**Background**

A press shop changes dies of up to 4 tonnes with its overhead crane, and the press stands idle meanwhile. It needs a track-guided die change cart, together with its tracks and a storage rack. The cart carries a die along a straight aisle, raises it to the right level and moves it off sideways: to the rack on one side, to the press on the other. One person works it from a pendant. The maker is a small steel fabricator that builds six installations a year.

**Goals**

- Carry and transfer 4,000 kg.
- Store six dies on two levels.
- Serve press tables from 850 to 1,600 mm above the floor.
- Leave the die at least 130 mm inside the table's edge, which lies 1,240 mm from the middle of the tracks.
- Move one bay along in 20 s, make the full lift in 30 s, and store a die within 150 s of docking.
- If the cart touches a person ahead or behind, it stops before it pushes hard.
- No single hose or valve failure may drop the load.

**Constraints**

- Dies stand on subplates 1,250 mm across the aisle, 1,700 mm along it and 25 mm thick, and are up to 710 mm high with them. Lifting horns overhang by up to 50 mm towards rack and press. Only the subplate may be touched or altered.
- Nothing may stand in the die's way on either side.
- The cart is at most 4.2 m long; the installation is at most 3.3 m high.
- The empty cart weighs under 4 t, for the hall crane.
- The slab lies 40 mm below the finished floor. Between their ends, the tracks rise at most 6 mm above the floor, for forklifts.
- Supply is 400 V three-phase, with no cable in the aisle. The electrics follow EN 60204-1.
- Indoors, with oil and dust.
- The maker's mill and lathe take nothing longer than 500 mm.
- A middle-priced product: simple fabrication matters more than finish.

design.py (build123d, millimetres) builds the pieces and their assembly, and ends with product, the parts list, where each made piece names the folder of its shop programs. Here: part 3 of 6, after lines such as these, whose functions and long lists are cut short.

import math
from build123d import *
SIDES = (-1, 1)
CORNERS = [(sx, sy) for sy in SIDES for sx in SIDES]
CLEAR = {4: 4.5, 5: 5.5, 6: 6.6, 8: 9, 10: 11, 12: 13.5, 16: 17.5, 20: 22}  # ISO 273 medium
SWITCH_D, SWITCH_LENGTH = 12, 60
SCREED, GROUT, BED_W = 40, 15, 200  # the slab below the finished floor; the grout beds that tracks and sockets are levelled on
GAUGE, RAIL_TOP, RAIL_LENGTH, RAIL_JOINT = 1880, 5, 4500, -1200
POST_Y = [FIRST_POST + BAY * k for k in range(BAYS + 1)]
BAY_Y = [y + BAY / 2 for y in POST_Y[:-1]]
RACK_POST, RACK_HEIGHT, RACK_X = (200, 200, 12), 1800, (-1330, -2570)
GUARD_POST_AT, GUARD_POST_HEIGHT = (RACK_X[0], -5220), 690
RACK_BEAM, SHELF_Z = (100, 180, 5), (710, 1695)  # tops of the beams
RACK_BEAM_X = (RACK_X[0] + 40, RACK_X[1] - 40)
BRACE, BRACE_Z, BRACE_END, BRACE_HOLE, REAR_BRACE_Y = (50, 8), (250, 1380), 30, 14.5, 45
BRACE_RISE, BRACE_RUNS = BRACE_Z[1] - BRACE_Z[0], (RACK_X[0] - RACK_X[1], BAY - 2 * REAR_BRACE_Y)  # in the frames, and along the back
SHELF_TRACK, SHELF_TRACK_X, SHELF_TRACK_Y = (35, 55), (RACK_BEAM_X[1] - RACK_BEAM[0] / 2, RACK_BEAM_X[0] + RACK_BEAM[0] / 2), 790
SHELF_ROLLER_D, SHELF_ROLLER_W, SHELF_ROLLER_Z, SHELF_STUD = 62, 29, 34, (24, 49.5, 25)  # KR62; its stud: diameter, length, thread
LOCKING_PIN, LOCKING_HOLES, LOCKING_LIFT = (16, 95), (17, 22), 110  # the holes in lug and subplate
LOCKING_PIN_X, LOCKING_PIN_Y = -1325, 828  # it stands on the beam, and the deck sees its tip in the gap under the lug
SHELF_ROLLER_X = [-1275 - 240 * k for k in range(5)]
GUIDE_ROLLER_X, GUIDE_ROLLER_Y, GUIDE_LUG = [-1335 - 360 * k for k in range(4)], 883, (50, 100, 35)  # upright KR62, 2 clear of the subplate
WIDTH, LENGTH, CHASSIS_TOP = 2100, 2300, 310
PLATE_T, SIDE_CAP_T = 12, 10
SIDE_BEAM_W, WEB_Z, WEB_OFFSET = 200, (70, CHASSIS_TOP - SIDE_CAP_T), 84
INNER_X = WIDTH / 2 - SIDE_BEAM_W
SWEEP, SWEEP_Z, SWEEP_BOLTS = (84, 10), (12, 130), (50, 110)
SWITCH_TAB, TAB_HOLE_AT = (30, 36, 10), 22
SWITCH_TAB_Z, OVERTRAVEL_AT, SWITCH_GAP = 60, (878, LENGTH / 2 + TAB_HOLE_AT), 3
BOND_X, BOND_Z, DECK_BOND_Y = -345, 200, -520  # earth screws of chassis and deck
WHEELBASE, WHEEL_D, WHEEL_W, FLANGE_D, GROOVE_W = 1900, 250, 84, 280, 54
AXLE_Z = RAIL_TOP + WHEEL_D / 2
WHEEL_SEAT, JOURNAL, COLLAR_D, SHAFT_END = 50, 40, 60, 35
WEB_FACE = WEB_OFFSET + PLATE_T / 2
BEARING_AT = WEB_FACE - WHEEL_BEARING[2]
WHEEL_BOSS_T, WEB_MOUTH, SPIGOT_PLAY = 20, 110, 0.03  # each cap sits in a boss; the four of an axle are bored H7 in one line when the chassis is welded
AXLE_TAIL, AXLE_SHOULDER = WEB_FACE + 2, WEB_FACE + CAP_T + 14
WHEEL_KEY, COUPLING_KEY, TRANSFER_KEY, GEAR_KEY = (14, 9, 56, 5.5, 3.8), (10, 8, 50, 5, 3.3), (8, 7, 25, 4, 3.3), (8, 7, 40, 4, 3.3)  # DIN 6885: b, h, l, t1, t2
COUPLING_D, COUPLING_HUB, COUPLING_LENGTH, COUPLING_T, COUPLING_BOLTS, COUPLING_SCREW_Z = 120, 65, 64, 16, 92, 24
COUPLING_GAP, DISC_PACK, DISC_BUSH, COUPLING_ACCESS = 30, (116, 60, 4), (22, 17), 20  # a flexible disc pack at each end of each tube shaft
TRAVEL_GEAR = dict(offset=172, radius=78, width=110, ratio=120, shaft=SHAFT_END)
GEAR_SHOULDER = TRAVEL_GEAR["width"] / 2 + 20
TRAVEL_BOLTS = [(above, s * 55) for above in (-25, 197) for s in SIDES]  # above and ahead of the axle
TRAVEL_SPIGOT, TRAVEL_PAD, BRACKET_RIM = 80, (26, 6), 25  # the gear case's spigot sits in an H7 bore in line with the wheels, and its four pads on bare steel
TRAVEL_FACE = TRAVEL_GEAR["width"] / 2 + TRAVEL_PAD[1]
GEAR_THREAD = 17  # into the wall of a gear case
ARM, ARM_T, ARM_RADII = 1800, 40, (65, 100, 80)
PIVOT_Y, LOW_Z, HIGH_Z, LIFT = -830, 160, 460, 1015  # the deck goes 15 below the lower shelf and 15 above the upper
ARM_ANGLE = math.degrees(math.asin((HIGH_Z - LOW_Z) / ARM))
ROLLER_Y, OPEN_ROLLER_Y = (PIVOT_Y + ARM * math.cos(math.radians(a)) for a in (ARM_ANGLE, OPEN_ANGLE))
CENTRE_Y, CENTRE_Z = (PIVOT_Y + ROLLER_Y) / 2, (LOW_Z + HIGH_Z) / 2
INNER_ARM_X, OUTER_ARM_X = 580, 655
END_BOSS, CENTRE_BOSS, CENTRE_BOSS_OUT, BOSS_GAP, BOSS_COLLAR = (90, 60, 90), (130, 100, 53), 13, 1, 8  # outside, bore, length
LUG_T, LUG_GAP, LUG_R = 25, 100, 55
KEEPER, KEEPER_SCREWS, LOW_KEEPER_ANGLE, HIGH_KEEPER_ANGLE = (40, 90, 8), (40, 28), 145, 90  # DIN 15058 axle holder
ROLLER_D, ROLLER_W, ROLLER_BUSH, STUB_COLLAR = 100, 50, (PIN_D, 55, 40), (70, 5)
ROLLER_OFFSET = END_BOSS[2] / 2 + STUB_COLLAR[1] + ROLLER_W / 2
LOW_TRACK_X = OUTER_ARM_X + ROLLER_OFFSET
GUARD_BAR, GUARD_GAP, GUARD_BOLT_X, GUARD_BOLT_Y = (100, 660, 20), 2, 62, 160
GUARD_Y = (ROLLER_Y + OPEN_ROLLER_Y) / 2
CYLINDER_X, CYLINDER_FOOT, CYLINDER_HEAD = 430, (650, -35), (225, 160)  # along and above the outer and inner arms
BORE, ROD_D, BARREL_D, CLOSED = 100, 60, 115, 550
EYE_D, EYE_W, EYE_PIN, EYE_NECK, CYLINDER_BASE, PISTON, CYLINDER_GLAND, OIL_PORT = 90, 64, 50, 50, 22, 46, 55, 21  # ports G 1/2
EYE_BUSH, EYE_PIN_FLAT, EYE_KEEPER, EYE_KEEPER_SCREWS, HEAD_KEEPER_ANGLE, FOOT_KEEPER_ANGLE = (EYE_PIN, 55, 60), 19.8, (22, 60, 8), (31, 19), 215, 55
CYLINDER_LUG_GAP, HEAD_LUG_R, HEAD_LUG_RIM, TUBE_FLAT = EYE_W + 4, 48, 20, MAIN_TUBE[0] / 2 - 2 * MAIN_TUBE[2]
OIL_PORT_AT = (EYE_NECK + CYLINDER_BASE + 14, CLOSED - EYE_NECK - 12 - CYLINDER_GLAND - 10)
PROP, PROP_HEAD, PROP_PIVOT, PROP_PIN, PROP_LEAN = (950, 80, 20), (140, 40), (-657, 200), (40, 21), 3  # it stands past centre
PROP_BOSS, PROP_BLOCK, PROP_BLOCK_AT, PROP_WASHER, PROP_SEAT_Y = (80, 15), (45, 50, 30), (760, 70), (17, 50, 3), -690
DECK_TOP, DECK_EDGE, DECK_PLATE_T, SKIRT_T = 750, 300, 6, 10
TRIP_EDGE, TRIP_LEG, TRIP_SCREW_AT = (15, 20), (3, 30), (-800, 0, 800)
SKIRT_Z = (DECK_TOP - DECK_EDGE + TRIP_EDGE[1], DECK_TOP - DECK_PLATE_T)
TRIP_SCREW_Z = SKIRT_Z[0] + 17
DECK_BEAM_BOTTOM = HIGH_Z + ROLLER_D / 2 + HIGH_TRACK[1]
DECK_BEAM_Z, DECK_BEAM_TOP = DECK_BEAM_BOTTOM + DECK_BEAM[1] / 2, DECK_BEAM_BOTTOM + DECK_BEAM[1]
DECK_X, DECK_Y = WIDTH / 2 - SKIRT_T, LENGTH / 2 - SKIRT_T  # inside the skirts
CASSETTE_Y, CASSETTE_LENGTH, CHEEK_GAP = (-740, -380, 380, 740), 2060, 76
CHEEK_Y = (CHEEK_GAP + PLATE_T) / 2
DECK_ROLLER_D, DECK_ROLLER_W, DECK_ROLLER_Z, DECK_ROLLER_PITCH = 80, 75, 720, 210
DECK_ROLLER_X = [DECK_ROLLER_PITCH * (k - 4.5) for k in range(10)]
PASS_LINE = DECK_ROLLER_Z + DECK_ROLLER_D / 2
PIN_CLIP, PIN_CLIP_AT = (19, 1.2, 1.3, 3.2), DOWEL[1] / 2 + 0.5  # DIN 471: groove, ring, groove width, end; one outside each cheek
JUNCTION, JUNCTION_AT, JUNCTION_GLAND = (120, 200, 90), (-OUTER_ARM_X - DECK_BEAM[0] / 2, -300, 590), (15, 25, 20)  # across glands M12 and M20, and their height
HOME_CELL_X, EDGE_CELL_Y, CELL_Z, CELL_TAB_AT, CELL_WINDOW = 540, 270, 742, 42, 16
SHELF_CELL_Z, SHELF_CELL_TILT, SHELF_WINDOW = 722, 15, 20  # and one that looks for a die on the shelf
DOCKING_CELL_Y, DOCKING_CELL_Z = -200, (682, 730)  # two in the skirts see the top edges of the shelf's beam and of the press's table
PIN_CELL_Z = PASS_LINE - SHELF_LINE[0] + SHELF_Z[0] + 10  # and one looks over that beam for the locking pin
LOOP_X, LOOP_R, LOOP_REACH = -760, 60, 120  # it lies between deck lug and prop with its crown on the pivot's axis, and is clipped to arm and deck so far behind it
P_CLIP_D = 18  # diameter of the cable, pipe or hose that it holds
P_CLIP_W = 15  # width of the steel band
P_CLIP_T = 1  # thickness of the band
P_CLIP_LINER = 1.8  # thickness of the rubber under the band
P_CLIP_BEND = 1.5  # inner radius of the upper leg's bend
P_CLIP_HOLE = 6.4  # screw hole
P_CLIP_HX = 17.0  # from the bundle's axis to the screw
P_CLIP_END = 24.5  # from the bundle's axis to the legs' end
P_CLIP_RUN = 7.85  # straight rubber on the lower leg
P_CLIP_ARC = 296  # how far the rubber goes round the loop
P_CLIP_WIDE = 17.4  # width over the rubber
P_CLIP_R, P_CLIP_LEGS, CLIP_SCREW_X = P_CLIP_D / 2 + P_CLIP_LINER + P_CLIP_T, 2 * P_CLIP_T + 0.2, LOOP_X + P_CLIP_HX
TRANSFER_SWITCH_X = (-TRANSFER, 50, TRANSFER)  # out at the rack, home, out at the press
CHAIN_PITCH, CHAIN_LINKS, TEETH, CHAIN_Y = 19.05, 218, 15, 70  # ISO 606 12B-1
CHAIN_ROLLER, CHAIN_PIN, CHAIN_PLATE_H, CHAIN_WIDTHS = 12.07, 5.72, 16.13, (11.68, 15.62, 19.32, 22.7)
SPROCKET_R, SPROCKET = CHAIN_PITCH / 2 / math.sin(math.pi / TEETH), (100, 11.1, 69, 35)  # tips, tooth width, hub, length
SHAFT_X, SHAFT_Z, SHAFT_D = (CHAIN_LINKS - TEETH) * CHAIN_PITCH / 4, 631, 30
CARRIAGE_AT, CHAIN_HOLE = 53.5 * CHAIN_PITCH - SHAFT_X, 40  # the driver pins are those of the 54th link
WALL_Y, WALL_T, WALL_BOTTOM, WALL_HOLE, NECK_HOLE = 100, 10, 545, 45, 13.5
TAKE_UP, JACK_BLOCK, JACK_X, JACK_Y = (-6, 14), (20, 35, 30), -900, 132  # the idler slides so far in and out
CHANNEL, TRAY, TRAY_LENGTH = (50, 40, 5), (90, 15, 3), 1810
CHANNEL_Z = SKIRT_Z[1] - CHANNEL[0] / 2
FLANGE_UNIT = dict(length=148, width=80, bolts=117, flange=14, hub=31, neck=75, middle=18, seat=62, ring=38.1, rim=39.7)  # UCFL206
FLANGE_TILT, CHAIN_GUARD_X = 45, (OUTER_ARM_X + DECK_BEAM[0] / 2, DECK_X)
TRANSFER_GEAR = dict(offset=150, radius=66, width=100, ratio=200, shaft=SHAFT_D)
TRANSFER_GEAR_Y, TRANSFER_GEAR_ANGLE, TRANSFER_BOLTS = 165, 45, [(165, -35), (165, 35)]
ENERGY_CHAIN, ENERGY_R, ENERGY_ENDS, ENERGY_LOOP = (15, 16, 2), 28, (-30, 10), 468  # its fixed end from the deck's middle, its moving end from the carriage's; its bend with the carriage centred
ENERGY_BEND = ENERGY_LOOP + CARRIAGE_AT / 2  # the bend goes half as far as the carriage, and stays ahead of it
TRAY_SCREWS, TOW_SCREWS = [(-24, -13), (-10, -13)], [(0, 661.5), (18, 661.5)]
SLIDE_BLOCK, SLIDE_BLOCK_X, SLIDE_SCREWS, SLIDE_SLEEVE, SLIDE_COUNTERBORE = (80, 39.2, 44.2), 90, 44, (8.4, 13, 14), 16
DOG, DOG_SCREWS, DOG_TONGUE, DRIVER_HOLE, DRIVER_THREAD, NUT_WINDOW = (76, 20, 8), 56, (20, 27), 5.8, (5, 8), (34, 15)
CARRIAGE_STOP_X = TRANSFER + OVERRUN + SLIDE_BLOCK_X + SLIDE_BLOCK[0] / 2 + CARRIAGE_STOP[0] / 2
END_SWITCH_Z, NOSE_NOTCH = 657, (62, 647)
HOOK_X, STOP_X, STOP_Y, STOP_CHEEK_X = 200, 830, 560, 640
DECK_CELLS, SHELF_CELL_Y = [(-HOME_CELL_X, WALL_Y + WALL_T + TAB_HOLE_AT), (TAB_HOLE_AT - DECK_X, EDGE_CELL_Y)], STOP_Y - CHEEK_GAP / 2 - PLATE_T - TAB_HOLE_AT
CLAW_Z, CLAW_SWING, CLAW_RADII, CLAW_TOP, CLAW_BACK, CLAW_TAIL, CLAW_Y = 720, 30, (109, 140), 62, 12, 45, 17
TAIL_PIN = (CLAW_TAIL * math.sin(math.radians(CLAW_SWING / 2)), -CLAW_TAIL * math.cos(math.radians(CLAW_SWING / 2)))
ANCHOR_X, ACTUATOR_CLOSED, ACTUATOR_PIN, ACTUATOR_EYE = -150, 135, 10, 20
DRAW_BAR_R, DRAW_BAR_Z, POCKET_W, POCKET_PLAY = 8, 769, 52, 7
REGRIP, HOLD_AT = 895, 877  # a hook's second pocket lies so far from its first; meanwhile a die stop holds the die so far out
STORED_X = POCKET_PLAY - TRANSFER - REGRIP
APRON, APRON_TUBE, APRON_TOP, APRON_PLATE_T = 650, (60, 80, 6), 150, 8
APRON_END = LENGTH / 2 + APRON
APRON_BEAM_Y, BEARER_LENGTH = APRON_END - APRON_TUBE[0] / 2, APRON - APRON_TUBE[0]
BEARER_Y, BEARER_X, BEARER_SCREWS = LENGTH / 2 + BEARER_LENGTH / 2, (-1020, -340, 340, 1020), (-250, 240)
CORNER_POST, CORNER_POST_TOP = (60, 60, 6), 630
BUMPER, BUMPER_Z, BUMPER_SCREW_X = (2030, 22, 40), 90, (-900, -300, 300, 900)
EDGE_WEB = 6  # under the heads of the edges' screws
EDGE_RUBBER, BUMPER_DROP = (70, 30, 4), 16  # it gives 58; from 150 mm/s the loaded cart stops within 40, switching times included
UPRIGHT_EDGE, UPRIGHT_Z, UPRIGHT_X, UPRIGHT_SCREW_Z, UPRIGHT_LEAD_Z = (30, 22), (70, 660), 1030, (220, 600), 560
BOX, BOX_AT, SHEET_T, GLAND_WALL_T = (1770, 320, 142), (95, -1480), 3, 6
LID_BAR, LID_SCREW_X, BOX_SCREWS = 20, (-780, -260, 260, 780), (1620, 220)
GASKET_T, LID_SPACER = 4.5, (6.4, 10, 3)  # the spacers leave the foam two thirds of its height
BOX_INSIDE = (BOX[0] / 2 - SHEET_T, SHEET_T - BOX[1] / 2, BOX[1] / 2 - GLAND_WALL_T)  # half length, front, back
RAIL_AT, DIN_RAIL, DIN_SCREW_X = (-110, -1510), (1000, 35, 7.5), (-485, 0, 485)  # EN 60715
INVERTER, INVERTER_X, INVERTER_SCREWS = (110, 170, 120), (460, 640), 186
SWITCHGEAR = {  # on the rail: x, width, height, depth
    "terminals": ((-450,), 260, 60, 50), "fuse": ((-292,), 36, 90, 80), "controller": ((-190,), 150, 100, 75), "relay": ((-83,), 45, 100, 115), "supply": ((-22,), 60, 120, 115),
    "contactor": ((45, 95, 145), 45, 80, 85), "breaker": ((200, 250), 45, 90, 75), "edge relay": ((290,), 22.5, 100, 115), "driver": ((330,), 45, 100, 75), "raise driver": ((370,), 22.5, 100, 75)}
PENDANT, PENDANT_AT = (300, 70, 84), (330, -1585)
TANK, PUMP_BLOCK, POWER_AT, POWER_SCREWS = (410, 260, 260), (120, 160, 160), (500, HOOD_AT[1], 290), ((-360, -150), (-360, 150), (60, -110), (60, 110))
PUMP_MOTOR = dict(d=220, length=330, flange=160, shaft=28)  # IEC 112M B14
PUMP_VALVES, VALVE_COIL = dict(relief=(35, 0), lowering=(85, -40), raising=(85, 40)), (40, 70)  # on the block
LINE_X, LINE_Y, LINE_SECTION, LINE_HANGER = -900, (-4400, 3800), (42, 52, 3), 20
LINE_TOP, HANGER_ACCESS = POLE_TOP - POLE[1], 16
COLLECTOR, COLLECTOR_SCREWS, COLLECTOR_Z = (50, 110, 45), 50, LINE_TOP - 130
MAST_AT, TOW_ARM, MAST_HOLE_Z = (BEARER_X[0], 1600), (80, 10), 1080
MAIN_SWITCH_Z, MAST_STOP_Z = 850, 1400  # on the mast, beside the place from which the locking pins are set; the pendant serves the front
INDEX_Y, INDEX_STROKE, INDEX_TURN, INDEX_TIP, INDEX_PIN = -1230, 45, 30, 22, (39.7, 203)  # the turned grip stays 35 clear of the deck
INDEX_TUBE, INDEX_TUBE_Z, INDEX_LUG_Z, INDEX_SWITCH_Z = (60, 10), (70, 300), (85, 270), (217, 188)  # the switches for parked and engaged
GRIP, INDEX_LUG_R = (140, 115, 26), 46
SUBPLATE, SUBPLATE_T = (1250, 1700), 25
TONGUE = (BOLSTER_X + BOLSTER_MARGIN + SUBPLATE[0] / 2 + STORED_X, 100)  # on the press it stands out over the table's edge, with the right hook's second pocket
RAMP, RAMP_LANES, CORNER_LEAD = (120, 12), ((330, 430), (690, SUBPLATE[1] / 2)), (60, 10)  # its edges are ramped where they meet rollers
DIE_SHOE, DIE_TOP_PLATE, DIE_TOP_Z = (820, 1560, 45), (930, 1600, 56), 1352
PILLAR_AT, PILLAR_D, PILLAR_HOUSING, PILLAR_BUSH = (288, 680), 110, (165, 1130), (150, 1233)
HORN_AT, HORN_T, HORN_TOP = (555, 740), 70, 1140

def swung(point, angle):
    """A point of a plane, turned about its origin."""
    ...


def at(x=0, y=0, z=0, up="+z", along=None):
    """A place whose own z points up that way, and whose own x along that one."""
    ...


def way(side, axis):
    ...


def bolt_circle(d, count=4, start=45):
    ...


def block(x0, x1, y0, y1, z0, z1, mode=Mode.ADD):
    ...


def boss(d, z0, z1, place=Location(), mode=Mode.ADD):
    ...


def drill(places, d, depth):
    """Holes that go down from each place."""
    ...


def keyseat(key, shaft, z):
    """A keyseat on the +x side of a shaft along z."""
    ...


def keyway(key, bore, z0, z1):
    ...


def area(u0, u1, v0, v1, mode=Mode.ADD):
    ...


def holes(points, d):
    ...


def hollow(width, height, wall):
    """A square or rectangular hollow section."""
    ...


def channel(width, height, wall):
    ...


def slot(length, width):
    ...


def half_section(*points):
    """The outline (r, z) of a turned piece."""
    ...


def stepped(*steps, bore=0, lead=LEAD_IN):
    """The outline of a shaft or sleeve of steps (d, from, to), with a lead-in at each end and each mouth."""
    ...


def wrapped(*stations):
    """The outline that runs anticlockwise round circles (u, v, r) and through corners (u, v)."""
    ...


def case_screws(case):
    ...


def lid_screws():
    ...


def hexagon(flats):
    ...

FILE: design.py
def p_clip_band():  # DIN 3016
    r, b = P_CLIP_D / 2 + P_CLIP_LINER + P_CLIP_T / 2, P_CLIP_BEND + P_CLIP_T / 2  # to the middle of the band: the loop, the upper leg's bend
    zl, zu = r + P_CLIP_T / 2, 1.5 * P_CLIP_T + 0.2
    fall = math.asin((zl - zu - b) / (r + b))
    xb = (r + b) * math.cos(fall)
    deg = math.degrees(fall)
    with BuildPart() as band:
        with BuildLine(Plane.XZ) as path:
            Line((P_CLIP_END, P_CLIP_T / 2), (0, P_CLIP_T / 2))
            CenterArc((0, zl), r, -90, -270 - deg)
            CenterArc((xb, zu + b), b, 180 - deg, 90 + deg)
            Line((xb, zu), (P_CLIP_END, zu))
        with BuildSketch(Plane(origin=(P_CLIP_END, 0, P_CLIP_T / 2), x_dir=(0, 1, 0), z_dir=(-1, 0, 0))):
            Rectangle(P_CLIP_W, P_CLIP_T)
        sweep(path=path.line)
        with Locations((P_CLIP_HX, 0)):
            Cylinder(P_CLIP_HOLE / 2, 10, mode=Mode.SUBTRACT)
        fillet(band.edges().filter_by(Axis.Z).group_by(Axis.X)[-1], 0.4 * P_CLIP_W)  # the legs' rounded ends
    return band.part


def p_clip_liner():
    r = P_CLIP_D / 2 + P_CLIP_LINER  # the band's inside
    zl = r + P_CLIP_T
    with BuildPart() as liner:
        with BuildSketch(Plane.YZ) as channel:  # a channel that grips the band's edges
            with Locations((0, (P_CLIP_T + P_CLIP_LINER - 0.8) / 2)):
                Rectangle(P_CLIP_WIDE, P_CLIP_T + P_CLIP_LINER + 0.8)
            with Locations((0, P_CLIP_T / 2)):
                Rectangle(P_CLIP_W + 0.1, P_CLIP_T + 0.1, mode=Mode.SUBTRACT)
            with Locations((0, -0.5)):
                Rectangle(P_CLIP_W - 4, 1.2, mode=Mode.SUBTRACT)
        extrude(amount=P_CLIP_RUN)
        revolve(channel.sketch, axis=Axis((0, 0, zl), (0, 1, 0)), revolution_arc=P_CLIP_ARC)
        split(bisect_by=Plane.XY)  # the screw presses the lips flat on the face below
    return liner.part


def grommet(hole, wall):
    with BuildPart() as body:
        revolve(stepped((hole + 2, -wall - 2, -wall), (hole, -wall, 0), (hole + 5, 0, 2), bore=hole - 3.6, lead=0.5), Axis.Z)
    return body.part


def edge_trim(length, width, wall):
    """A rubber channel round the edge of a slot."""
    with BuildPart() as trim:
        for lip, z0, z1 in ((2, -wall - 2, -wall), (0, -wall, 0), (5, 0, 2)):
            extrude(Pos(0, 0, z0) * slot(length + lip, width + lip), amount=z1 - z0)
        extrude(Pos(0, 0, 2) * slot(length - 3.6, width - 3.6), amount=-wall - 4, mode=Mode.SUBTRACT)
    return trim.part


def lid_gasket():
    half, front, back = BOX_INSIDE
    with BuildPart() as gasket:
        with BuildSketch():
            area(1 - half, half - 1, front + 1, back - 1)
            area(LID_BAR - 1 - half, half - LID_BAR + 1, front + LID_BAR - 1, back - LID_BAR + 1, Mode.SUBTRACT)
            holes(lid_screws(), LID_SPACER[1])
        extrude(amount=GASKET_T)
    return gasket.part


def barrel_sensor():
    """It looks along +z from its face at z = 0."""
    with BuildPart() as switch:
        revolve(stepped((SWITCH_D, -SWITCH_LENGTH, 0), lead=0.6), Axis.Z)
    return switch.part


# Gearmotors: the output turns about z, the motor stands on +z at x = offset
def gear_train(gear):
    """Radius of the wheels, and where the layshaft lies."""
    big = gear["radius"] - 6
    return big, big + gear["shaft"] / 2 + 3


def gear_case(gear, bolts, thread, bore):
    (big, lay), half, offset = gear_train(gear), gear["width"] / 2, gear["offset"]
    with BuildPart() as case:
        with BuildSketch():
            with Locations((offset / 2, 0)):
                SlotCenterToCenter(offset, 2 * gear["radius"])
        extrude(amount=half, both=True)
        chamfer(case.edges().filter_by(Axis.Z, reverse=True), 4)
        extrude(Pos((offset - 50) / 2, 0) * slot(offset - 50 + 2 * big + 2, 2 * big + 2), amount=half - 20, both=True, mode=Mode.SUBTRACT)
        boss(bore + 0.1, -half, half, mode=Mode.SUBTRACT)
        boss(16.1, 10 - half, half - 10, Pos(lay, 0), Mode.SUBTRACT)
        boss(26, 0, half, Pos(offset, 0), Mode.SUBTRACT)
        drill([at(u, v, -half, "-z") for u, v in bolts], thread, GEAR_THREAD)
    return case.part


def travel_case():
    half = TRAVEL_GEAR["width"] / 2
    with BuildPart() as case:
        add(gear_case(TRAVEL_GEAR, TRAVEL_BOLTS, 12, JOURNAL))
        revolve(stepped((TRAVEL_SPIGOT - SPIGOT_PLAY, 2 - TRAVEL_FACE - PLATE_T, 2 - half), bore=JOURNAL + 0.1), Axis.Z)
        for u, v in TRAVEL_BOLTS:
            boss(TRAVEL_PAD[0], -TRAVEL_FACE, -half, Pos(u, v))
        drill([at(u, v, -TRAVEL_FACE, "-z") for u, v in TRAVEL_BOLTS], 12, TRAVEL_PAD[1])
    return case.part


def layshaft(gear):
    (big, lay), half = gear_train(gear), gear["width"] / 2
    with BuildPart() as shaft:
        revolve(stepped((16, 10.1 - half, 20.1 - half), (2 * (lay - big - 1), 20.1 - half, 2), (2 * big, 2, half - 20.1), (16, half - 20.1, half - 10.1)), Axis.Z)
    return shaft.part


def travel_output():
    big, half, end = gear_train(TRAVEL_GEAR)[0], TRAVEL_GEAR["width"] / 2, GEAR_SHOULDER + COUPLING_LENGTH - 2
    with BuildPart() as shaft:
        revolve(stepped((SHAFT_END, -end, -GEAR_SHOULDER), (JOURNAL, -GEAR_SHOULDER, 20.1 - half), (2 * big, 20.1 - half, 0), (JOURNAL, 0, GEAR_SHOULDER), (SHAFT_END, GEAR_SHOULDER, end)), Axis.Z)
        for side in SIDES:
            keyseat(COUPLING_KEY, SHAFT_END, side * (GEAR_SHOULDER + COUPLING_LENGTH / 2))
    return shaft.part


def transfer_output():
    big, half = gear_train(TRANSFER_GEAR)[0], TRANSFER_GEAR["width"] / 2
    with BuildPart() as sleeve:
        revolve(stepped((44, -half, 20.1 - half), (2 * big, 20.1 - half, 0), (35, 0, half - 20), (44, half - 20, half), bore=SHAFT_D, lead=0.5), Axis.Z)
        keyway(TRANSFER_KEY, SHAFT_D, -half, 0)
    return sleeve.part


def motor_housing(motor):
    d, length = motor["d"], motor["length"]
    with BuildPart() as housing:
        revolve(stepped((motor["flange"], 0, 14), (0.84 * d, 14, length)), Axis.Z)
        with BuildSketch(Plane.XY.offset(24)):
            with PolarLocations(0.45 * d, 18, 10):
                Rectangle(0.1 * d, 4)
        extrude(amount=length - 34)
        block(0.36 * d, d / 2 + 40, -40, 40, 30, 110)  # terminal box
        boss(d / 2 + 0.6, 25, length - 25, mode=Mode.SUBTRACT)
        boss(motor["shaft"] + 0.1, 0, length, mode=Mode.SUBTRACT)
    return housing.part


def motor_rotor(motor, gear):
    (big, lay), length = gear_train(gear), motor["length"]
    pinion = 2 * (gear["offset"] - lay - big - 1)
    with BuildPart() as rotor:
        revolve(stepped((pinion, 3 - gear["width"] / 2, -20), (motor["shaft"], -20, 25.1), (motor["d"] / 2, 25.1, length - 25.1), (motor["shaft"], length - 25.1, length + 52), (10, length + 52, length + 90)), Axis.Z)
    return rotor.part


def motor_brake(motor):
    d = motor["brake"]
    with BuildPart() as brake:
        revolve(stepped((d, 0, 6), (0.75 * d, 6, 15), (d, 15, 48), bore=motor["shaft"] + 0.2), Axis.Z)
    return brake.part

def motor_cowl(motor):
    r = motor["d"] / 2
    with BuildPart() as cowl:
        revolve(half_section((0.84 * r, -8), (r, -8), (r, 58), (r - 12, 70), (8, 70), (8, 68), (r - 13, 68), (r - 2, 57), (r - 2, -6), (0.84 * r, -6)), Axis.Z)
        drill([at(u, v, 70) for u, v in bolt_circle(1.3 * r, 12, 0)], r / 5, 2)
    return cowl.part


def motor_encoder():
    with BuildPart() as encoder:
        revolve(stepped((58, 0, 35)), Axis.Z)
        boss(10.2, 0, 22, mode=Mode.SUBTRACT)
    return encoder.part


# Hydraulics: a cylinder's foot pin lies along z, its rod points to +x, its ports face +y
def cylinder_eye(x, toward):
    boss(EYE_D, -EYE_W / 2, EYE_W / 2, Pos(x, 0))
    block(x, x + toward * (EYE_NECK + 1), -0.3 * EYE_D, 0.3 * EYE_D, -EYE_W / 2, EYE_W / 2)
    boss(EYE_BUSH[1], -EYE_W, EYE_W, Pos(x, 0), Mode.SUBTRACT)


def cylinder_barrel():
    axis, front = at(up="+x"), CLOSED - EYE_NECK - 12
    with BuildPart() as barrel:
        boss(BARREL_D, EYE_NECK, front, axis)
        chamfer(barrel.edges().filter_by(GeomType.CIRCLE), 2)
        ports = [at(x, BARREL_D / 2 + 10, 0, "+y") for x in OIL_PORT_AT]
        for port in ports:
            boss(OIL_PORT + 10, -16, 0, port)
        drill(ports, OIL_PORT, 13)
        drill(ports, 10, 25)
        boss(BORE, EYE_NECK + CYLINDER_BASE, front - CYLINDER_GLAND, axis, Mode.SUBTRACT)
        boss(ROD_D + 0.1, front - CYLINDER_GLAND, front, axis, Mode.SUBTRACT)
        cylinder_eye(0, 1)
    return barrel.part


def cylinder_rod():
    axis, tail = at(up="+x"), EYE_NECK + CYLINDER_BASE
    with BuildPart() as rod:
        boss(BORE - 0.1, tail, tail + PISTON, axis)
        boss(ROD_D, tail, CLOSED - EYE_NECK, axis)
        cylinder_eye(CLOSED, -1)
    return rod.part


def seat_valve():
    with BuildPart() as valve:
        revolve(stepped((OIL_PORT, -11, 0), (46, 0, 44), (36, 44, 84)), Axis.Z)  # banjo body and solenoid
    return valve.part


def breather():
    with BuildPart() as plug:
        boss(OIL_PORT, -11, 0)
        extrude(hexagon(24), amount=10)
    return plug.part


def oil_tank():
    length, width, height = TANK
    floor = APRON_TOP - POWER_AT[2]
    with BuildPart() as tank:
        block(-length, 0, -width / 2, width / 2, -height / 2, height / 2)
        fillet(tank.edges().filter_by(Axis.X), 25)
        block(POWER_SCREWS[0][0] - 25, POWER_SCREWS[0][0] + 25, -170, 170, floor, floor + 10)
        boss(55, height / 2, height / 2 + 35, Pos(-90, 0))  # filler and breather
        block(3 - length, -3, 10 - width / 2, width / 2 - 10, 10 - height / 2, height / 2 - 10, Mode.SUBTRACT)
        drill([at(x, y, floor + 10) for x, y in POWER_SCREWS[:2]], CLEAR[8], 10)
    return tank.part


def motor_pump():
    length, width, height = PUMP_BLOCK
    floor = APRON_TOP - POWER_AT[2]
    with BuildPart() as pump:
        block(0, length, -width / 2, width / 2, -height / 2, height / 2)
        block(20, length - 20, -50, 50, floor, 0)
        block(20, length - 20, -130, 130, floor, floor + 10)
        for x, y in PUMP_VALVES.values():
            boss(VALVE_COIL[0], height / 2, height / 2 + VALVE_COIL[1], Pos(x, y))
        drill([at(x, y, floor + 10) for x, y in POWER_SCREWS[2:]], CLEAR[8], 10)
        add(at(length, up="+x") * motor_housing(PUMP_MOTOR))
        boss(PUMP_MOTOR["d"] + 4, PUMP_MOTOR["length"] - 20, PUMP_MOTOR["length"] + 50, at(length, up="+x"))  # fan cowl
    return pump.part


# Chain drive
def chain_links():
    """Where each link's middle lies; the idler turns about the origin."""
    run, wrap, pins = 2 * SHAFT_X / CHAIN_PITCH, TEETH / 2, []
    for k in range(CHAIN_LINKS):
        side, s = divmod(k, run + wrap)
        u, v = swung((0, SPROCKET_R), min(run - s, 0) * 360 / TEETH)
        u += min(s, run) * CHAIN_PITCH
        pins.append(Vector(2 * SHAFT_X - u, -v) if side else Vector(u, v))
    return [Location((p + q) / 2, (0, 0, math.degrees(math.atan2(q.Y - p.Y, q.X - p.X)))) for p, q in zip(pins, pins[1:] + pins[:1])]


def chain_link(inside, outside, pin, length):
    half, r = CHAIN_PITCH / 2, CHAIN_PLATE_H / 2
    edge = [(-half - r, 0.42 * r), (-half - 0.42 * r, r), (-half + 0.42 * r, r), (0, 0.8 * r), (half - 0.42 * r, r), (half + 0.42 * r, r), (half + r, 0.42 * r)]
    with BuildPart() as link:
        with BuildSketch(Plane.XY.offset(inside / 2), Plane.XY.offset(-outside / 2)):
            Polygon(*[(u, -v) for u, v in edge], *edge[::-1], align=None)
        extrude(amount=(outside - inside) / 2)
        with GridLocations(CHAIN_PITCH, 0, 2, 1):
            Cylinder(pin / 2, length)
    return link.part.solid()


def roller_chain():
    inner, outer = chain_link(*CHAIN_WIDTHS[:2], CHAIN_ROLLER, CHAIN_WIDTHS[0]), chain_link(*CHAIN_WIDTHS[1:3], CHAIN_PIN, CHAIN_WIDTHS[3])
    return Part(Compound([(outer if k % 2 else inner).moved(place) for k, place in enumerate(chain_links())]).wrapped)


def sprocket():
    tips, width, hub, length = SPROCKET
    seat = 0.51 * CHAIN_ROLLER
    with BuildPart() as body:
        with BuildSketch():
            Circle(tips / 2)
            with PolarLocations(SPROCKET_R, TEETH):
                add(wrapped((0, 0, seat), (8, -11.5), (8, 11.5)), mode=Mode.SUBTRACT)
        extrude(amount=width / 2, both=True)
        boss(hub, 0, length - width / 2)
        boss(SHAFT_D, -width, length, mode=Mode.SUBTRACT)
        keyway(TRANSFER_KEY, SHAFT_D, -width, length)
        drill([at(hub / 2, 0, length / 2, "+x")], 6, hub / 2)
    return body.part


def driver_pin():
    """The extended end of a chain pin: through the dog, and threaded for a nut behind it."""
    with BuildPart() as pin:
        revolve(stepped((DRIVER_THREAD[0], -DRIVER_THREAD[1], 0), (CHAIN_PIN, 0, CHAIN_Y - CHAIN_WIDTHS[3] / 2 - CHEEK_Y - PLATE_T / 2 - 0.1), lead=0.4), Axis.Z)
    return pin.part


def energy_chain():
    """It lies on its side on z = 0, and has a foot at its fixed end."""
    (width, height, wall), (fixed, moving) = ENERGY_CHAIN, ENERGY_ENDS
    with BuildPart() as chain:
        for inset, mode in ((0, Mode.ADD), (wall, Mode.SUBTRACT)):
            outer, inner = ENERGY_R + width / 2 - inset, ENERGY_R - width / 2 + inset
            with BuildSketch(Plane.XY.offset(inset)):
                with Locations((ENERGY_BEND, 0)):
                    Circle(outer)
                    Circle(inner, mode=Mode.SUBTRACT)
                area(0, ENERGY_BEND, -2 * outer, 2 * outer, Mode.SUBTRACT)
                area(fixed, ENERGY_BEND, -outer, -inner)
                area(CARRIAGE_AT + moving, ENERGY_BEND, inner, outer)
            extrude(amount=height - 2 * inset, mode=mode)
        block(fixed, TRAY_SCREWS[1][0] + 6, width / 2 - ENERGY_R, TRAY_SCREWS[1][1] + 7, 0, 3)
        drill([at(x, y, 3) for x, y in TRAY_SCREWS], CLEAR[5], 3)
    return chain.part


def energy_chain_bracket():
    """The moving end's bracket, inside the carriage's cheek."""
    bottom, face, (first, z), (last, _) = DECK_BEAM_TOP + TRAY[2] + ENERGY_CHAIN[1] + 0.5, CHEEK_GAP / 2, *TOW_SCREWS
    with BuildPart() as bracket:
        block(first - 7, last + 7, face - 3, face, bottom, z + 6)
        block(ENERGY_ENDS[1], last + 7, ENERGY_R - ENERGY_CHAIN[0] / 2, face, bottom, bottom + 2)
        drill([at(x, face, z, "+y") for x, z in TOW_SCREWS], CLEAR[5], 3)
    return bracket.part


def actuator_case():
    axis = at(up="+x")
    with BuildPart() as case:
        boss(ACTUATOR_EYE, -ACTUATOR_EYE / 2, ACTUATOR_EYE / 2)
        block(0, 12, -8, 8, -ACTUATOR_EYE / 2, ACTUATOR_EYE / 2)
        extrude(Plane((12, 19, 0), x_dir=(0, 1, 0), z_dir=(1, 0, 0)) * slot(76, 38), amount=28)  # gearing
        boss(30, 40, 112, axis)
        boss(34, 40, 100, Pos(0, 38) * axis)  # motor
        boss(ACTUATOR_EYE + 0.1, 41, 112, axis, Mode.SUBTRACT)
        boss(ACTUATOR_PIN + 0.1, -ACTUATOR_EYE, ACTUATOR_EYE, mode=Mode.SUBTRACT)
    return case.part


def actuator_rod():
    with BuildPart() as rod:
        boss(ACTUATOR_EYE, 42, ACTUATOR_CLOSED + 10, at(up="+x"))
        boss(ACTUATOR_PIN + 0.1, -ACTUATOR_EYE, ACTUATOR_EYE, Pos(ACTUATOR_CLOSED, 0), Mode.SUBTRACT)
    return rod.part


# Safety edges: they lie along x and face -y
def edge_carrier(length, depth, height, screws):
    with BuildPart() as carrier:
        block(-length / 2, length / 2, -depth, 0, -height / 2, height / 2)
        chamfer(carrier.edges().filter_by(Axis.X).group_by(Axis.Y)[0], 2)
        for d, start in ((CLEAR[6], 0), (11, EDGE_WEB)):  # counterbored slots
            with BuildSketch(Plane.XZ.offset(start)), Locations(*[(x, 0) for x in screws]):
                SlotOverall(d + 3, d)
            extrude(amount=depth, mode=Mode.SUBTRACT)
    return carrier.part


def edge_rubber(length):
    depth, height, wall = EDGE_RUBBER
    with BuildPart() as rubber:
        with BuildSketch(Plane.YZ):
            add(wrapped((0, -height / 2), (0, height / 2), (height / 2 - depth, 0, height / 2)))
            add(wrapped((-2 * wall, wall - height / 2), (-2 * wall, height / 2 - wall), (height / 2 - depth, 0, height / 2 - wall)), mode=Mode.SUBTRACT)
        extrude(amount=length / 2, both=True)
    return rubber.part


def trip_edge(length):
    """The skirt's inner face lies on y = 0, its lower edge on z = 0."""
    with BuildPart() as edge:
        block(-length / 2, length / 2, -SKIRT_T, TRIP_EDGE[0] - SKIRT_T, -TRIP_EDGE[1], 0)
        block(-length / 2, length / 2, 0, TRIP_LEG[0], 0, TRIP_LEG[1])
        drill([at(x, TRIP_LEG[0], TRIP_SCREW_Z - SKIRT_Z[0], "+y") for x in TRIP_SCREW_AT], CLEAR[6], TRIP_LEG[0])
    return edge.part


# Electrics
def mounting_rail():
    length, width, height = DIN_RAIL
    with BuildPart() as rail:
        with BuildSketch(Plane.YZ):
            channel(27, height, 1)
            for side in SIDES:
                area(side * 13, side * width / 2, height - 1, height)
        extrude(amount=length / 2, both=True)
        drill([at(x, 0, 1) for x in DIN_SCREW_X], CLEAR[5], 1)
    return rail.part


def rail_device(kind):
    _, width, height, depth = SWITCHGEAR[kind]
    with BuildPart() as device:
        block(-width / 2, width / 2, -height / 2, height / 2, 4, 0.7 * depth)
        block(-width / 2, width / 2, -22.5, 22.5, 0.7 * depth, depth)
        block(-width, width, -16, 16, 0, DIN_RAIL[2], Mode.SUBTRACT)
        block(-width, width, -DIN_RAIL[1] / 2, DIN_RAIL[1] / 2, DIN_RAIL[2] - 1, DIN_RAIL[2], Mode.SUBTRACT)  # the clip
        with Locations(*[(0, s * (height / 2 + 22.5) / 2, 0.7 * depth) for s in SIDES]):
            Box(width - 8, 4, 6, mode=Mode.SUBTRACT)  # rows of terminals
    return device.part


def inverter():
    width, height, depth = INVERTER
    with BuildPart() as drive:
        block(-width / 2, width / 2, -height / 2, height / 2, 0, depth)
        block(-width / 2, width / 2, -INVERTER_SCREWS / 2 - 8, INVERTER_SCREWS / 2 + 8, 0, 3)
        with Locations((0, 0, 20)), GridLocations(12, 0, 8, 1):
            Box(8, height, 30, mode=Mode.SUBTRACT)  # heat sink
        block(-30, 30, 0, 50, depth, depth + 5)  # keypad
        drill([at(0, s * INVERTER_SCREWS / 2, 3) for s in SIDES], CLEAR[5], 3)
    return drive.part


def stop_button():
    with BuildPart() as button:
        revolve(stepped((29.5, 0, 11), (20, 11, 20), (40, 20, 39), lead=2), Axis.Z)
    return button.part


def isolator_handle():
    with BuildPart() as handle:
        revolve(stepped((60, 0, 6), (38, 6, 14)), Axis.Z)
        block(-22, 22, -6, 6, 14, 32)
    return handle.part


def lugged_box(length, width, height, screws):
    """A sealed case on z = 0 with a lug at each end."""
    with BuildPart() as case:
        with BuildSketch():
            RectangleRounded(length, width, 8)
        extrude(amount=height)
        chamfer(case.edges().group_by(Axis.Z)[-1], 3)
        extrude(slot(screws + 20, 24), amount=4)
        drill([at(s * screws / 2, 0, 4) for s in SIDES], CLEAR[6], 4)
    return case.part


def case_gland(case, end):
    """Where a gland stands on that end of a switch's case, beside the lug."""
    length, width, depth, gland = case
    return at(end * length / 2, (width - gland) / 2 - 9, 0.65 * depth, way(end, "x"))


def switch_case(case, *ends):
    with BuildPart() as body:
        add(lugged_box(*case[:3], 2 * case_screws(case)[1]))
        for end in ends:
            boss(case[3], 0, JUNCTION_GLAND[2], case_gland(case, end))
    return body.part


JUNCTION_GLANDS = [(75 - 30 * k, w) for k in range(6) for w in (100, 60, 20)]  # along the box, and out from the beam; the first two are M20, like those in its end


def junction_box():
    (depth, length, height), (small, large, reach) = JUNCTION, JUNCTION_GLAND
    with BuildPart() as case:
        add(lugged_box(length, height, depth, length + 20))
        for k, place in enumerate([at(-length / 2, -25, w, "-x") for w in (25, 55)] + [at(u, height / 2, w, "+y") for u, w in JUNCTION_GLANDS]):
            boss(large if k < 4 else small, 0, reach, place)
    return case.part


def wire_eye():
    with BuildPart() as eye:
        revolve(stepped((6, -8, 0), (14, 0, 4), (8, 4, 20)), Axis.Z)
    return eye.part


def pendant_case():
    length, depth, height = PENDANT
    with BuildPart() as case:
        with BuildSketch(Plane.XZ):
            add(wrapped((25 - length / 2, 25, 25), (length / 2 - 70, 25, 25), (length / 2 - 22, height / 2 - 4, 22), (length / 2 - 70, height - 25, 25), (25 - length / 2, height - 25, 25)))
        extrude(amount=depth / 2, both=True)
        fillet(case.edges().filter_by(Axis.Y, reverse=True), 10)
    return case.part


def pendant_button(d, height):
    with BuildPart() as button:
        revolve(stepped((0.75 * d, 0, height / 2), (d, height / 2, height), lead=2), Axis.Z)
    return button.part


def spade_grip():
    width, height, thick = GRIP
    with BuildPart() as grip:
        with BuildSketch(Plane.XZ):
            add(wrapped((-14, 0), (14, 0), (width / 2 - 36, height - 36, 36), (36 - width / 2, height - 36, 36)))
            with Locations((0, height - 42)):
                SlotOverall(width - 40, 42, mode=Mode.SUBTRACT)
        extrude(amount=thick / 2, both=True)
        chamfer(grip.edges().filter_by(Axis.Y, reverse=True), 4)
        boss(10, -18, 0)
    return grip.part


def conductor_rail():
    """It hangs under z = 0, with a hanger at each pole and the feed box at its front end."""
    width, height, wall = LINE_SECTION
    with BuildPart() as rail:
        with BuildSketch(Plane.XZ.offset(-LINE_Y[0])):
            with Locations((0, -LINE_HANGER - height / 2)):
                hollow(*LINE_SECTION)
            area(-6, 6, -LINE_HANGER - height, wall - LINE_HANGER - height, Mode.SUBTRACT)
        extrude(amount=LINE_Y[0] - LINE_Y[1])
        block(-35, 35, LINE_Y[0] - 120, LINE_Y[0], -LINE_HANGER - height - 14, 14 - LINE_HANGER)
        for y in POST_Y:
            block(-width / 2 + 2 * wall, width / 2 - 2 * wall, y - 20, y + 20, -LINE_HANGER, 0)
        drill([at(0, y) for y in POST_Y], 8, 15)
    return rail.part


def current_collector():
    """A terminal box on z = 0, and the trolley that runs in the rail."""
    lips = LINE_TOP - COLLECTOR_Z - LINE_HANGER - LINE_SECTION[1] + LINE_SECTION[2]
    with BuildPart() as collector:
        with BuildSketch():
            RectangleRounded(*COLLECTOR[:2], 6)
        extrude(amount=COLLECTOR[2])
        block(-4, 4, -40, 40, COLLECTOR[2], lips + 0.3)
        block(-14, 14, -70, 70, lips + 0.3, lips + 36)
        drill([at(0, s * COLLECTOR_SCREWS / 2, 0, "-z") for s in SIDES], 8, 15)
    return collector.part


# The die; its subplate lies on z = 0
def subplate():
    bar = math.sqrt((CLAW_RADII[0] - DRAW_BAR_R) ** 2 - (DRAW_BAR_Z - CLAW_Z) ** 2) - POCKET_PLAY
    wall = math.sqrt(CLAW_RADII[1] ** 2 - (PASS_LINE - CLAW_Z) ** 2) + POCKET_PLAY
    edge, flank, half = SUBPLATE[0] / 2, SUBPLATE[1] / 2, POCKET_W / 2
    with BuildPart() as plate:
        with BuildSketch():
            end = [(edge - CORNER_LEAD[0], -flank), (edge, CORNER_LEAD[1] - flank), (edge, flank - CORNER_LEAD[1]), (edge - CORNER_LEAD[0], flank)]
            Polygon(*end, *[(-x, -y) for x, y in end], align=None)
            area(-edge - TONGUE[0], -edge, -TONGUE[1] / 2, TONGUE[1] / 2)
        extrude(amount=SUBPLATE_T)
        for side, toward in CORNERS:
            for near, far in RAMP_LANES:
                ramp = at(0, toward * (near + far) / 2, along=way(side, "x")) * half_section((edge - RAMP[0], 0), (edge, 0), (edge, RAMP[1]))
                extrude(ramp, amount=(far - near) / 2, both=True, mode=Mode.SUBTRACT)
        for side in SIDES:
            for pivot, y in ((HOOK_X, 0), (HOOK_X - REGRIP - TONGUE[0] * (side > 0), 0), (HOLD_AT - STOP_X, side * STOP_Y)):  # two pockets for each hook, and one for each die stop
                block(side * (pivot + bar), side * (pivot + wall), y - half, y + half, 0, SUBPLATE_T, Mode.SUBTRACT)
                boss(2 * DRAW_BAR_R, -half, half, at(side * (pivot + bar), y, DRAW_BAR_Z - PASS_LINE, "+y"))
        drill([at(sx * (LOCKING_PIN_X - STORED_X), sy * LOCKING_PIN_Y, SUBPLATE_T) for sx, sy in CORNERS], LOCKING_HOLES[1], SUBPLATE_T)
    return plate.part


def pillar_places():
    return [Pos(sx * PILLAR_AT[0], sy * PILLAR_AT[1]) for sx, sy in CORNERS]


def lower_shoe():
    (width, length, height), top = DIE_SHOE, HORN_TOP - PASS_LINE
    shoe = SUBPLATE_T + height
    with BuildPart() as body:
        block(-width / 2, width / 2, -length / 2, length / 2, SUBPLATE_T, shoe)
        block(-215, 215, 70 - length / 2, length / 2 - 70, shoe, shoe + 125)
        block(-215, 215, 40 - length / 2, length / 2 - 40, shoe + 140, shoe + 190)
        block(-190, 190, 90 - length / 2, length / 2 - 90, shoe + 125, shoe + 140)
        for x0, x1 in ((-150, 40), (115, 165)):
            block(x0, x1, -length, length, shoe, shoe + 32, Mode.SUBTRACT)  # scrap chutes
        for place in pillar_places():
            boss(PILLAR_HOUSING[0], shoe, PILLAR_HOUSING[1] - PASS_LINE, place)
    return body.part


def lifting_horn():
    top = HORN_TOP - PASS_LINE - SUBPLATE_T
    with BuildPart() as horn:
        with BuildSketch(Plane.XZ):
            Polygon((-55, 0), (65, 0), (65, top - 110), (118, top - 35), (118, top), (0, top), (0, top - 35), (12, top - 110), align=None)
        extrude(amount=HORN_T / 2, both=True)
    return horn.part


def guide_pillar():
    with BuildPart() as pillar:
        revolve(stepped((PILLAR_HOUSING[0] + 6, 0, 30), (PILLAR_D, 30, PILLAR_BUSH[1] - PILLAR_HOUSING[1]), lead=3), Axis.Z)
    return pillar.part


def upper_shoe():
    width, length, height = DIE_TOP_PLATE
    with BuildPart() as body:
        block(-width / 2, width / 2, -length / 2, length / 2, 0, height)
        for place in pillar_places():
            boss(PILLAR_BUSH[0], PILLAR_BUSH[1] - DIE_TOP_Z, 0, place)
    return body.part


def die_block(width, *heights):
    """Stacked tool plates, each a little smaller than the last."""
    with BuildPart() as stack:
        for k, (z0, z1) in enumerate(zip((0, *heights), heights)):
            block(6 * k - width / 2, width / 2 - 6 * k, 8 * k - PILLAR_AT[1], PILLAR_AT[1] - 8 * k, z0, z1)
    return stack.part


def clamping_bar():
    with BuildPart() as bar:
        block(-45, 45, -DIE_TOP_PLATE[1] / 2 + 40, DIE_TOP_PLATE[1] / 2 - 40, 0, 60)
        with Locations((0, 0, 60)), GridLocations(0, 300, 1, 5):
            Box(90, 80, 60, mode=Mode.SUBTRACT)
    return bar.part


# Places
FLOOR = Pos(0, 0, SCREED)
COPIES = {}  # name of a piece: (body, shape) of each copy


def lay(name, piece, body, places):
    """Copies of a piece, on one body or on a body each."""
    shapes = [(FLOOR * place) * piece for place in places]
    bodies = [body] * len(shapes) if isinstance(body, str) else [body[k * len(body) // len(shapes)] for k in range(len(shapes))]
    COPIES[name] = list(zip(bodies, shapes))
    return shapes


def arm_frame(angle, x=0):
    """Between the centre pins: its x runs along the arm to the rear, its y up, its z across the cart."""
    return at(x, CENTRE_Y, CENTRE_Z, "+x", "+y") * Rot(0, 0, angle)


def facing(place, side):
    return place if side > 0 else place * Rot(180, 0, 0)


def point(place, *local):
    return list((FLOOR * place * Pos(*local)).position)


INNER, OUTER = arm_frame(ARM_ANGLE), arm_frame(-ARM_ANGLE)
ARMS = [(frame, side, x) for frame, x in ((INNER, INNER_ARM_X), (OUTER, OUTER_ARM_X)) for side in SIDES]
ARM_BODIES = ["inner arms", "outer arms"]
END_BOSSES = [[facing(frame * Pos(end * ARM / 2, 0, side * x), side) for frame, side, x in ARMS] for end in SIDES]
CENTRE_BOSSES = [facing(OUTER * Pos(0, 0, side * (OUTER_ARM_X - ARM_T / 2 - CENTRE_BOSS_OUT)), -side) for side in SIDES]
CENTRE_PINS = [facing(INNER * Pos(0, 0, side * INNER_ARM_X), side) for side in SIDES]
STUBS = [place * Pos(0, 0, END_BOSS[2] / 2) for place in END_BOSSES[1]]
SCISSOR_ROLLERS = [place * Pos(0, 0, ROLLER_OFFSET) for place in END_BOSSES[1]]
SCISSOR_ROLLER_BODIES = [f"{level} {side} roller" for level in ("upper", "lower") for side in ("left", "right")]
PIVOTS = [facing(at(side * (x - LUG_GAP / 2 - LUG_T), PIVOT_Y, z, "+x", "+y") * Rot(0, 0, angle), -side) for x, z, angle in ((INNER_ARM_X, LOW_Z, LOW_KEEPER_ANGLE), (OUTER_ARM_X, HIGH_Z, HIGH_KEEPER_ANGLE)) for side in SIDES]
CYLINDER_ANGLE = math.degrees(math.atan2(*[b - a for a, b in zip(swung(CYLINDER_FOOT, -ARM_ANGLE), swung(CYLINDER_HEAD, ARM_ANGLE))][::-1]))
CYLINDERS = [OUTER * Pos(*CYLINDER_FOOT, side * CYLINDER_X) * Rot(0, 0, CYLINDER_ANGLE + ARM_ANGLE) * Rot(180, 0, 0) for side in SIDES]
CYLINDER_PINS = [frame * Pos(*eye, side * CYLINDER_X) for frame, eye in ((INNER, CYLINDER_HEAD), (OUTER, CYLINDER_FOOT)) for side in SIDES]
EYE_KEEPERS = [facing(place * Rot(0, 0, (HEAD_KEEPER_ANGLE, FOOT_KEEPER_ANGLE)[k // 2]), -SIDES[k % 2]) * Pos(0, 0, CYLINDER_LUG_GAP / 2 + LUG_T) for k, place in enumerate(CYLINDER_PINS)]  # on the inboard lugs
OIL_PORTS = [[place * at(x, BARREL_D / 2 + 10, 0, "+y") for place in CYLINDERS] for x in OIL_PORT_AT]
GUARDS = [facing(at(side * x, GUARD_Y, z, along=way(side, "x")), 1) for x, z in ((LOW_TRACK_X, LOW_Z + (ROLLER_D + GUARD_BAR[2]) / 2 + GUARD_GAP), (OUTER_ARM_X, HIGH_Z - (ROLLER_D + GUARD_BAR[2]) / 2 - GUARD_GAP)) for side in SIDES]

WEBS = [(s * (GAUGE / 2 + t * WEB_OFFSET), s * t) for t in SIDES for s in SIDES]  # x, and the way that its caps face; the inner pair comes first
WHEELS = [at(sx * GAUGE / 2, sy * WHEELBASE / 2, AXLE_Z, way(sx, "x")) for sx, sy in CORNERS]  # front left, front right, rear left, rear right
WHEEL_BODIES = ["drive axle", "drive axle", "rear left wheel", "rear right wheel"]
OUTBOARD, INBOARD = WHEELS, [facing(place, -1) for place in WHEELS]
BEARINGS = [place * Pos(0, 0, BEARING_AT) for pair in zip(OUTBOARD, INBOARD) for place in pair]
CAPS = [place * Pos(0, 0, WEB_FACE) for place in INBOARD[:2] + INBOARD[2:] + OUTBOARD]
TRAVEL = at(0, -WHEELBASE / 2, AXLE_Z, "+x")
COUPLINGS = [place * Pos(0, 0, AXLE_SHOULDER) for place in INBOARD[:2]] + [facing(TRAVEL, side) * Pos(0, 0, GEAR_SHOULDER) for side in SIDES]
DISC_PACKS = [place * Pos(0, 0, COUPLING_LENGTH) for place in COUPLINGS]
SHAFT_FLANGES = [place * Pos(0, 0, COUPLING_GAP) for place in DISC_PACKS]
TRAVEL_MOTOR_AT = TRAVEL * Pos(TRAVEL_GEAR["offset"], 0, TRAVEL_GEAR["width"] / 2)
SWEEPS = [at(sx * GAUGE / 2, sy * (LENGTH + SWEEP[1]) / 2, 0) for sx, sy in CORNERS]
PROPS = [at(side * (INNER_X - PROP_BOSS[1] - PROP_PIN[1] / 2), *PROP_PIVOT) for side in SIDES]
PROP_BLOCKS = [Pos(0, PROP_BLOCK_AT[0], -(PROP[1] + PROP_BLOCK[2]) / 2), Rot(PROP_LEAN, 0, 0) * Pos(0, -(PROP[1] + PROP_BLOCK[1]) / 2, PROP_BLOCK_AT[1])]  # it lies on one, and leans on the other
PROP_BOSSES = [at(side * INNER_X, *PROP_PIVOT, way(-side, "x")) for side in SIDES]
OVERTRAVELS = [Pos(OVERTRAVEL_AT[0], side * OVERTRAVEL_AT[1]) for side in SIDES]

DECK_ROLLERS = [at(x, y, DECK_ROLLER_Z, "+y") for y in CASSETTE_Y for x in DECK_ROLLER_X]
PIN_CLIPS = [at(z=s * PIN_CLIP_AT, up=way(s, "z")) for s in SIDES]
DECK_ROLLER_BODIES = [f"deck roller {k + 1}" for k in range(len(DECK_ROLLERS))]
DECK_PLATES = [at(z=SKIRT_Z[1], along=way(side, "x")) for side in SIDES]
TRIP_EDGES = [at(0, side * DECK_Y, SKIRT_Z[0], along=way(-side, "x")) for side in SIDES] + [at(side * DECK_X, 0, SKIRT_Z[0], along=way(side, "y")) for side in SIDES]
SHAFTS = [at(-SHAFT_X, 0, SHAFT_Z, "+y"), at(SHAFT_X, 0, SHAFT_Z, "+y") * Rot(0, 0, 180 / TEETH)]  # idler, driven
SHAFT_BODIES = ["idler shaft", "transfer shaft"]
SPROCKETS = [facing(place, side) * Pos(0, 0, CHAIN_Y) for place in SHAFTS for side in SIDES]
FLANGE_UNITS = [at(sx * SHAFT_X, sy * (WALL_Y + WALL_T), SHAFT_Z, way(sy, "y")) * Rot(0, 0, sx * sy * (90 - FLANGE_TILT)) for sx in SIDES for sy in SIDES]
FLANGE_BOLTS = [place * Pos(s * FLANGE_UNIT["bolts"] / 2, 0) for place in FLANGE_UNITS for s in SIDES]
FLANGE_RINGS = [at(sx * SHAFT_X, sy * (WALL_Y + WALL_T + 2.1), SHAFT_Z, way(sy, "y")) for sx in SIDES for sy in SIDES]
SHIELDS = [at(side * DECK_X, along=way(side, "y")) for side in SIDES]
JACKS = [at(0, side * JACK_Y, SHAFT_Z, "+x") for side in SIDES]
CARRIAGE_STOPS = [at(sx * CARRIAGE_STOP_X, sy * (WALL_Y - CHANNEL[2]), CHANNEL_Z, way(-sy, "y"), "+x") for sx, sy in CORNERS]
TRANSFER_GEAR_AT = at(SHAFT_X, TRANSFER_GEAR_Y + TRANSFER_GEAR["width"] / 2, SHAFT_Z, "+y", "-x") * Rot(0, 0, -TRANSFER_GEAR_ANGLE)
TRANSFER_MOTOR_AT = TRANSFER_GEAR_AT * Pos(TRANSFER_GEAR["offset"], 0, TRANSFER_GEAR["width"] / 2) * Rot(0, 0, TRANSFER_GEAR_ANGLE)
CHEEK_FACE = CHEEK_Y + PLATE_T / 2
SLIDE_BLOCKS = [at(CARRIAGE_AT + sx * SLIDE_BLOCK_X, sy * CHEEK_FACE, CHANNEL_Z, way(sy, "y"), "+x") for sx, sy in CORNERS]
DOGS = [at(CARRIAGE_AT, side * CHEEK_FACE, SHAFT_Z + SPROCKET_R, way(side, "y"), way(-side, "x")) for side in SIDES]
DRIVER_PINS = [place * Pos(s * CHAIN_PITCH / 2, 0) for place in DOGS for s in SIDES]
ENERGY_SCREWS = [Pos(x, y, DECK_BEAM_TOP + TRAY[2] + 3) for x, y in TRAY_SCREWS] + [at(CARRIAGE_AT + x, CHEEK_GAP / 2 - 3, z, "-y") for x, z in TOW_SCREWS]
CLAWS = [at(CARRIAGE_AT + s * HOOK_X, 0, CLAW_Z, way(-s, "y"), way(s, "x")) for s in SIDES] + [at(s * STOP_X, -s * STOP_Y, CLAW_Z, way(s, "y"), way(-s, "x")) for s in SIDES]
CLAW_BODIES, CLAW_CARRIERS = ["left hook", "right hook", "left stop", "right stop"], ["carriage", "carriage", "deck", "deck"]
ACTUATORS = [place * Pos(ANCHOR_X, TAIL_PIN[1]) for place in CLAWS]
DIE = Pos(CARRIAGE_AT, 0, PASS_LINE)
PHOTOCELLS = [at(side * x, side * y, CELL_Z, along=way(side * toward, axis)) for side in SIDES for (x, y), toward, axis in zip(DECK_CELLS, (1, -1), "xy")] + [
    at(4 - DECK_X, SHELF_CELL_Y, SHELF_CELL_Z, along="-x") * Rot(0, 90 - SHELF_CELL_TILT, 0)]  # home and edge on the right, home and edge on the left, shelf
SKIRT_CELLS = [at(s * WIDTH / 2, DOCKING_CELL_Y, z, way(s, "x")) for s, z in zip(SIDES, DOCKING_CELL_Z)] + [at(-WIDTH / 2, LOCKING_PIN_Y, PIN_CELL_Z, "-x")]  # shelf's beam, press's table, locking pin

BOX_FLOOR = Pos(*BOX_AT, APRON_TOP)

MOUNTING_RAIL = Pos(*RAIL_AT, APRON_TOP + GLAND_WALL_T)
ISOLATOR, MAST_STOP = (at(MAST_AT[0] + CORNER_POST[0] / 2, MAST_AT[1], z, "+x") for z in (MAIN_SWITCH_Z, MAST_STOP_Z))
LID_TOP = APRON_TOP + BOX[2] + SHEET_T
PENDANT_FRONT = at(PENDANT_AT[0], PENDANT_AT[1] - PENDANT[1] / 2, LID_TOP + PENDANT[2] / 2 - 4, "-y", "+x")
BUMPERS = [at(0, side * APRON_END, BUMPER_Z, along=way(-side, "x")) for side in SIDES]
CORNER_POSTS = [[at(side * end * BEARER_X[0], end * APRON_BEAM_Y, along=way(-end, "x")) for end in SIDES] for side in SIDES]  # left and right, as seen from each end
UPRIGHTS = [at(sx * UPRIGHT_X, sy * APRON_END, sum(UPRIGHT_Z) / 2, way(sy, "x"), "+z") for sx, sy in CORNERS]
UPRIGHT_SCREWS = [z - sum(UPRIGHT_Z) / 2 for z in UPRIGHT_SCREW_Z]
JUNCTION_BOX = at(*JUNCTION_AT, "-x", "+y")
CABLE_TAB_AT = OUTER * Pos(LOOP_REACH - ARM / 2, P_CLIP_R - LOOP_R)
LOOP_CLIPS, LOOP_BODIES = [CABLE_TAB_AT * at(z=LOOP_X, up="-y"), at(LOOP_X, PIVOT_Y + LOOP_REACH, DECK_BEAM_BOTTOM, "-z")], ["outer arms", "deck"]
CLIP_SLEEVES = [place * Pos(P_CLIP_HX, 0, P_CLIP_LEGS) for place in LOOP_CLIPS]
BONDS = [at(BOND_X, -LENGTH / 2, BOND_Z, "-y"), at(JUNCTION_AT[0], DECK_BOND_Y, JUNCTION_AT[2], "-x")]
TRACK_BEDS, SOCKET_BEDS = [Pos(s * GAUGE / 2, RAIL_JOINT, GROUT - SCREED) for s in SIDES], [Pos(0, y + INDEX_Y, GROUT - SCREED) for y in BAY_Y]
POST_FEET = [(x, y) for y in POST_Y for x in RACK_X] + [GUARD_POST_AT]
RACK_BEAMS = [(x, y, z - RACK_BEAM[1] / 2) for y in BAY_Y for z in SHELF_Z for x in RACK_BEAM_X]
SHELF_TRACKS = [(y, side, z) for y in BAY_Y for z in SHELF_Z for side in SIDES]
SHELF_ROLLERS = [at(x, y + s * (SHELF_TRACK_Y - SHELF_TRACK[0] / 2), z + SHELF_ROLLER_Z, way(-s, "y")) for y, s, z in SHELF_TRACKS for x in SHELF_ROLLER_X]
GUIDE_ROLLERS = [Pos(x, y + s * GUIDE_ROLLER_Y, z + SHELF_TRACK[1]) for y, s, z in SHELF_TRACKS for x in GUIDE_ROLLER_X]
SHELF_LUGS = [(s > 0 and x == GUIDE_ROLLER_X[0], at(x, y + s * (SHELF_TRACK_Y + SHELF_TRACK[0] / 2), z + SHELF_TRACK[1], along=way(s, "x"))) for y, s, z in SHELF_TRACKS for x in GUIDE_ROLLER_X]
LOCKING_PINS = [Pos(LOCKING_PIN_X, y + LOCKING_PIN_Y, z) for y in BAY_Y for z in SHELF_Z]
LOCKING_BODIES = [f"locking pin {k + 1}" for k in range(len(LOCKING_PINS))]
CROSSES = [Pos(sum(RACK_X) / 2, y - RACK_POST[1] / 2, sum(BRACE_Z) / 2) for y in POST_Y]  # the middles of the crossed braces, which lie on their -y side
REAR_CROSSES = [at(RACK_X[1] - RACK_POST[0] / 2, y, sum(BRACE_Z) / 2, along="-y") for y in BAY_Y]
BRACE_ENDS = [[cross * at(s * run / 2, -k * BRACE[1], s * slope * BRACE_RISE / 2, "-y") for crosses, run in zip((CROSSES, REAR_CROSSES), BRACE_RUNS) for cross in crosses for s in SIDES] for k, slope in ((1, 1), (2, -1))]
INDEX = Pos(0, INDEX_Y)
SWITCH_NUTS = [*[place * Pos(0, 0, SWITCH_TAB_Z + SWITCH_TAB[2]) for place in OVERTRAVELS],
               *[GUARDS[0] * Pos(0, GUARD_Y - y, GUARD_BAR[2] / 2) for y in (OPEN_ROLLER_Y, ROLLER_Y)],
               *[at(-INDEX_TUBE[0] / 2, INDEX_Y, z, "-x") for z in INDEX_SWITCH_Z],
               *[at(x, -WALL_Y - WALL_T, END_SWITCH_Z, "-y") for x in TRANSFER_SWITCH_X],
               *[place * at(z=-SKIRT_T, up="-z") for place in SKIRT_CELLS]]


def each(frames, *locals_):
    return [frame * local for frame in frames for local in locals_]


def switchgear(kind):
    return [Pos(x, RAIL_AT[1], APRON_TOP + GLAND_WALL_T) for x in SWITCHGEAR[kind][0]]


def crossed(angle):
    return [Pos(0, -(k + 0.5) * BRACE[1]) * Rot(0, s * angle, 0) for k, s in enumerate(SIDES)]
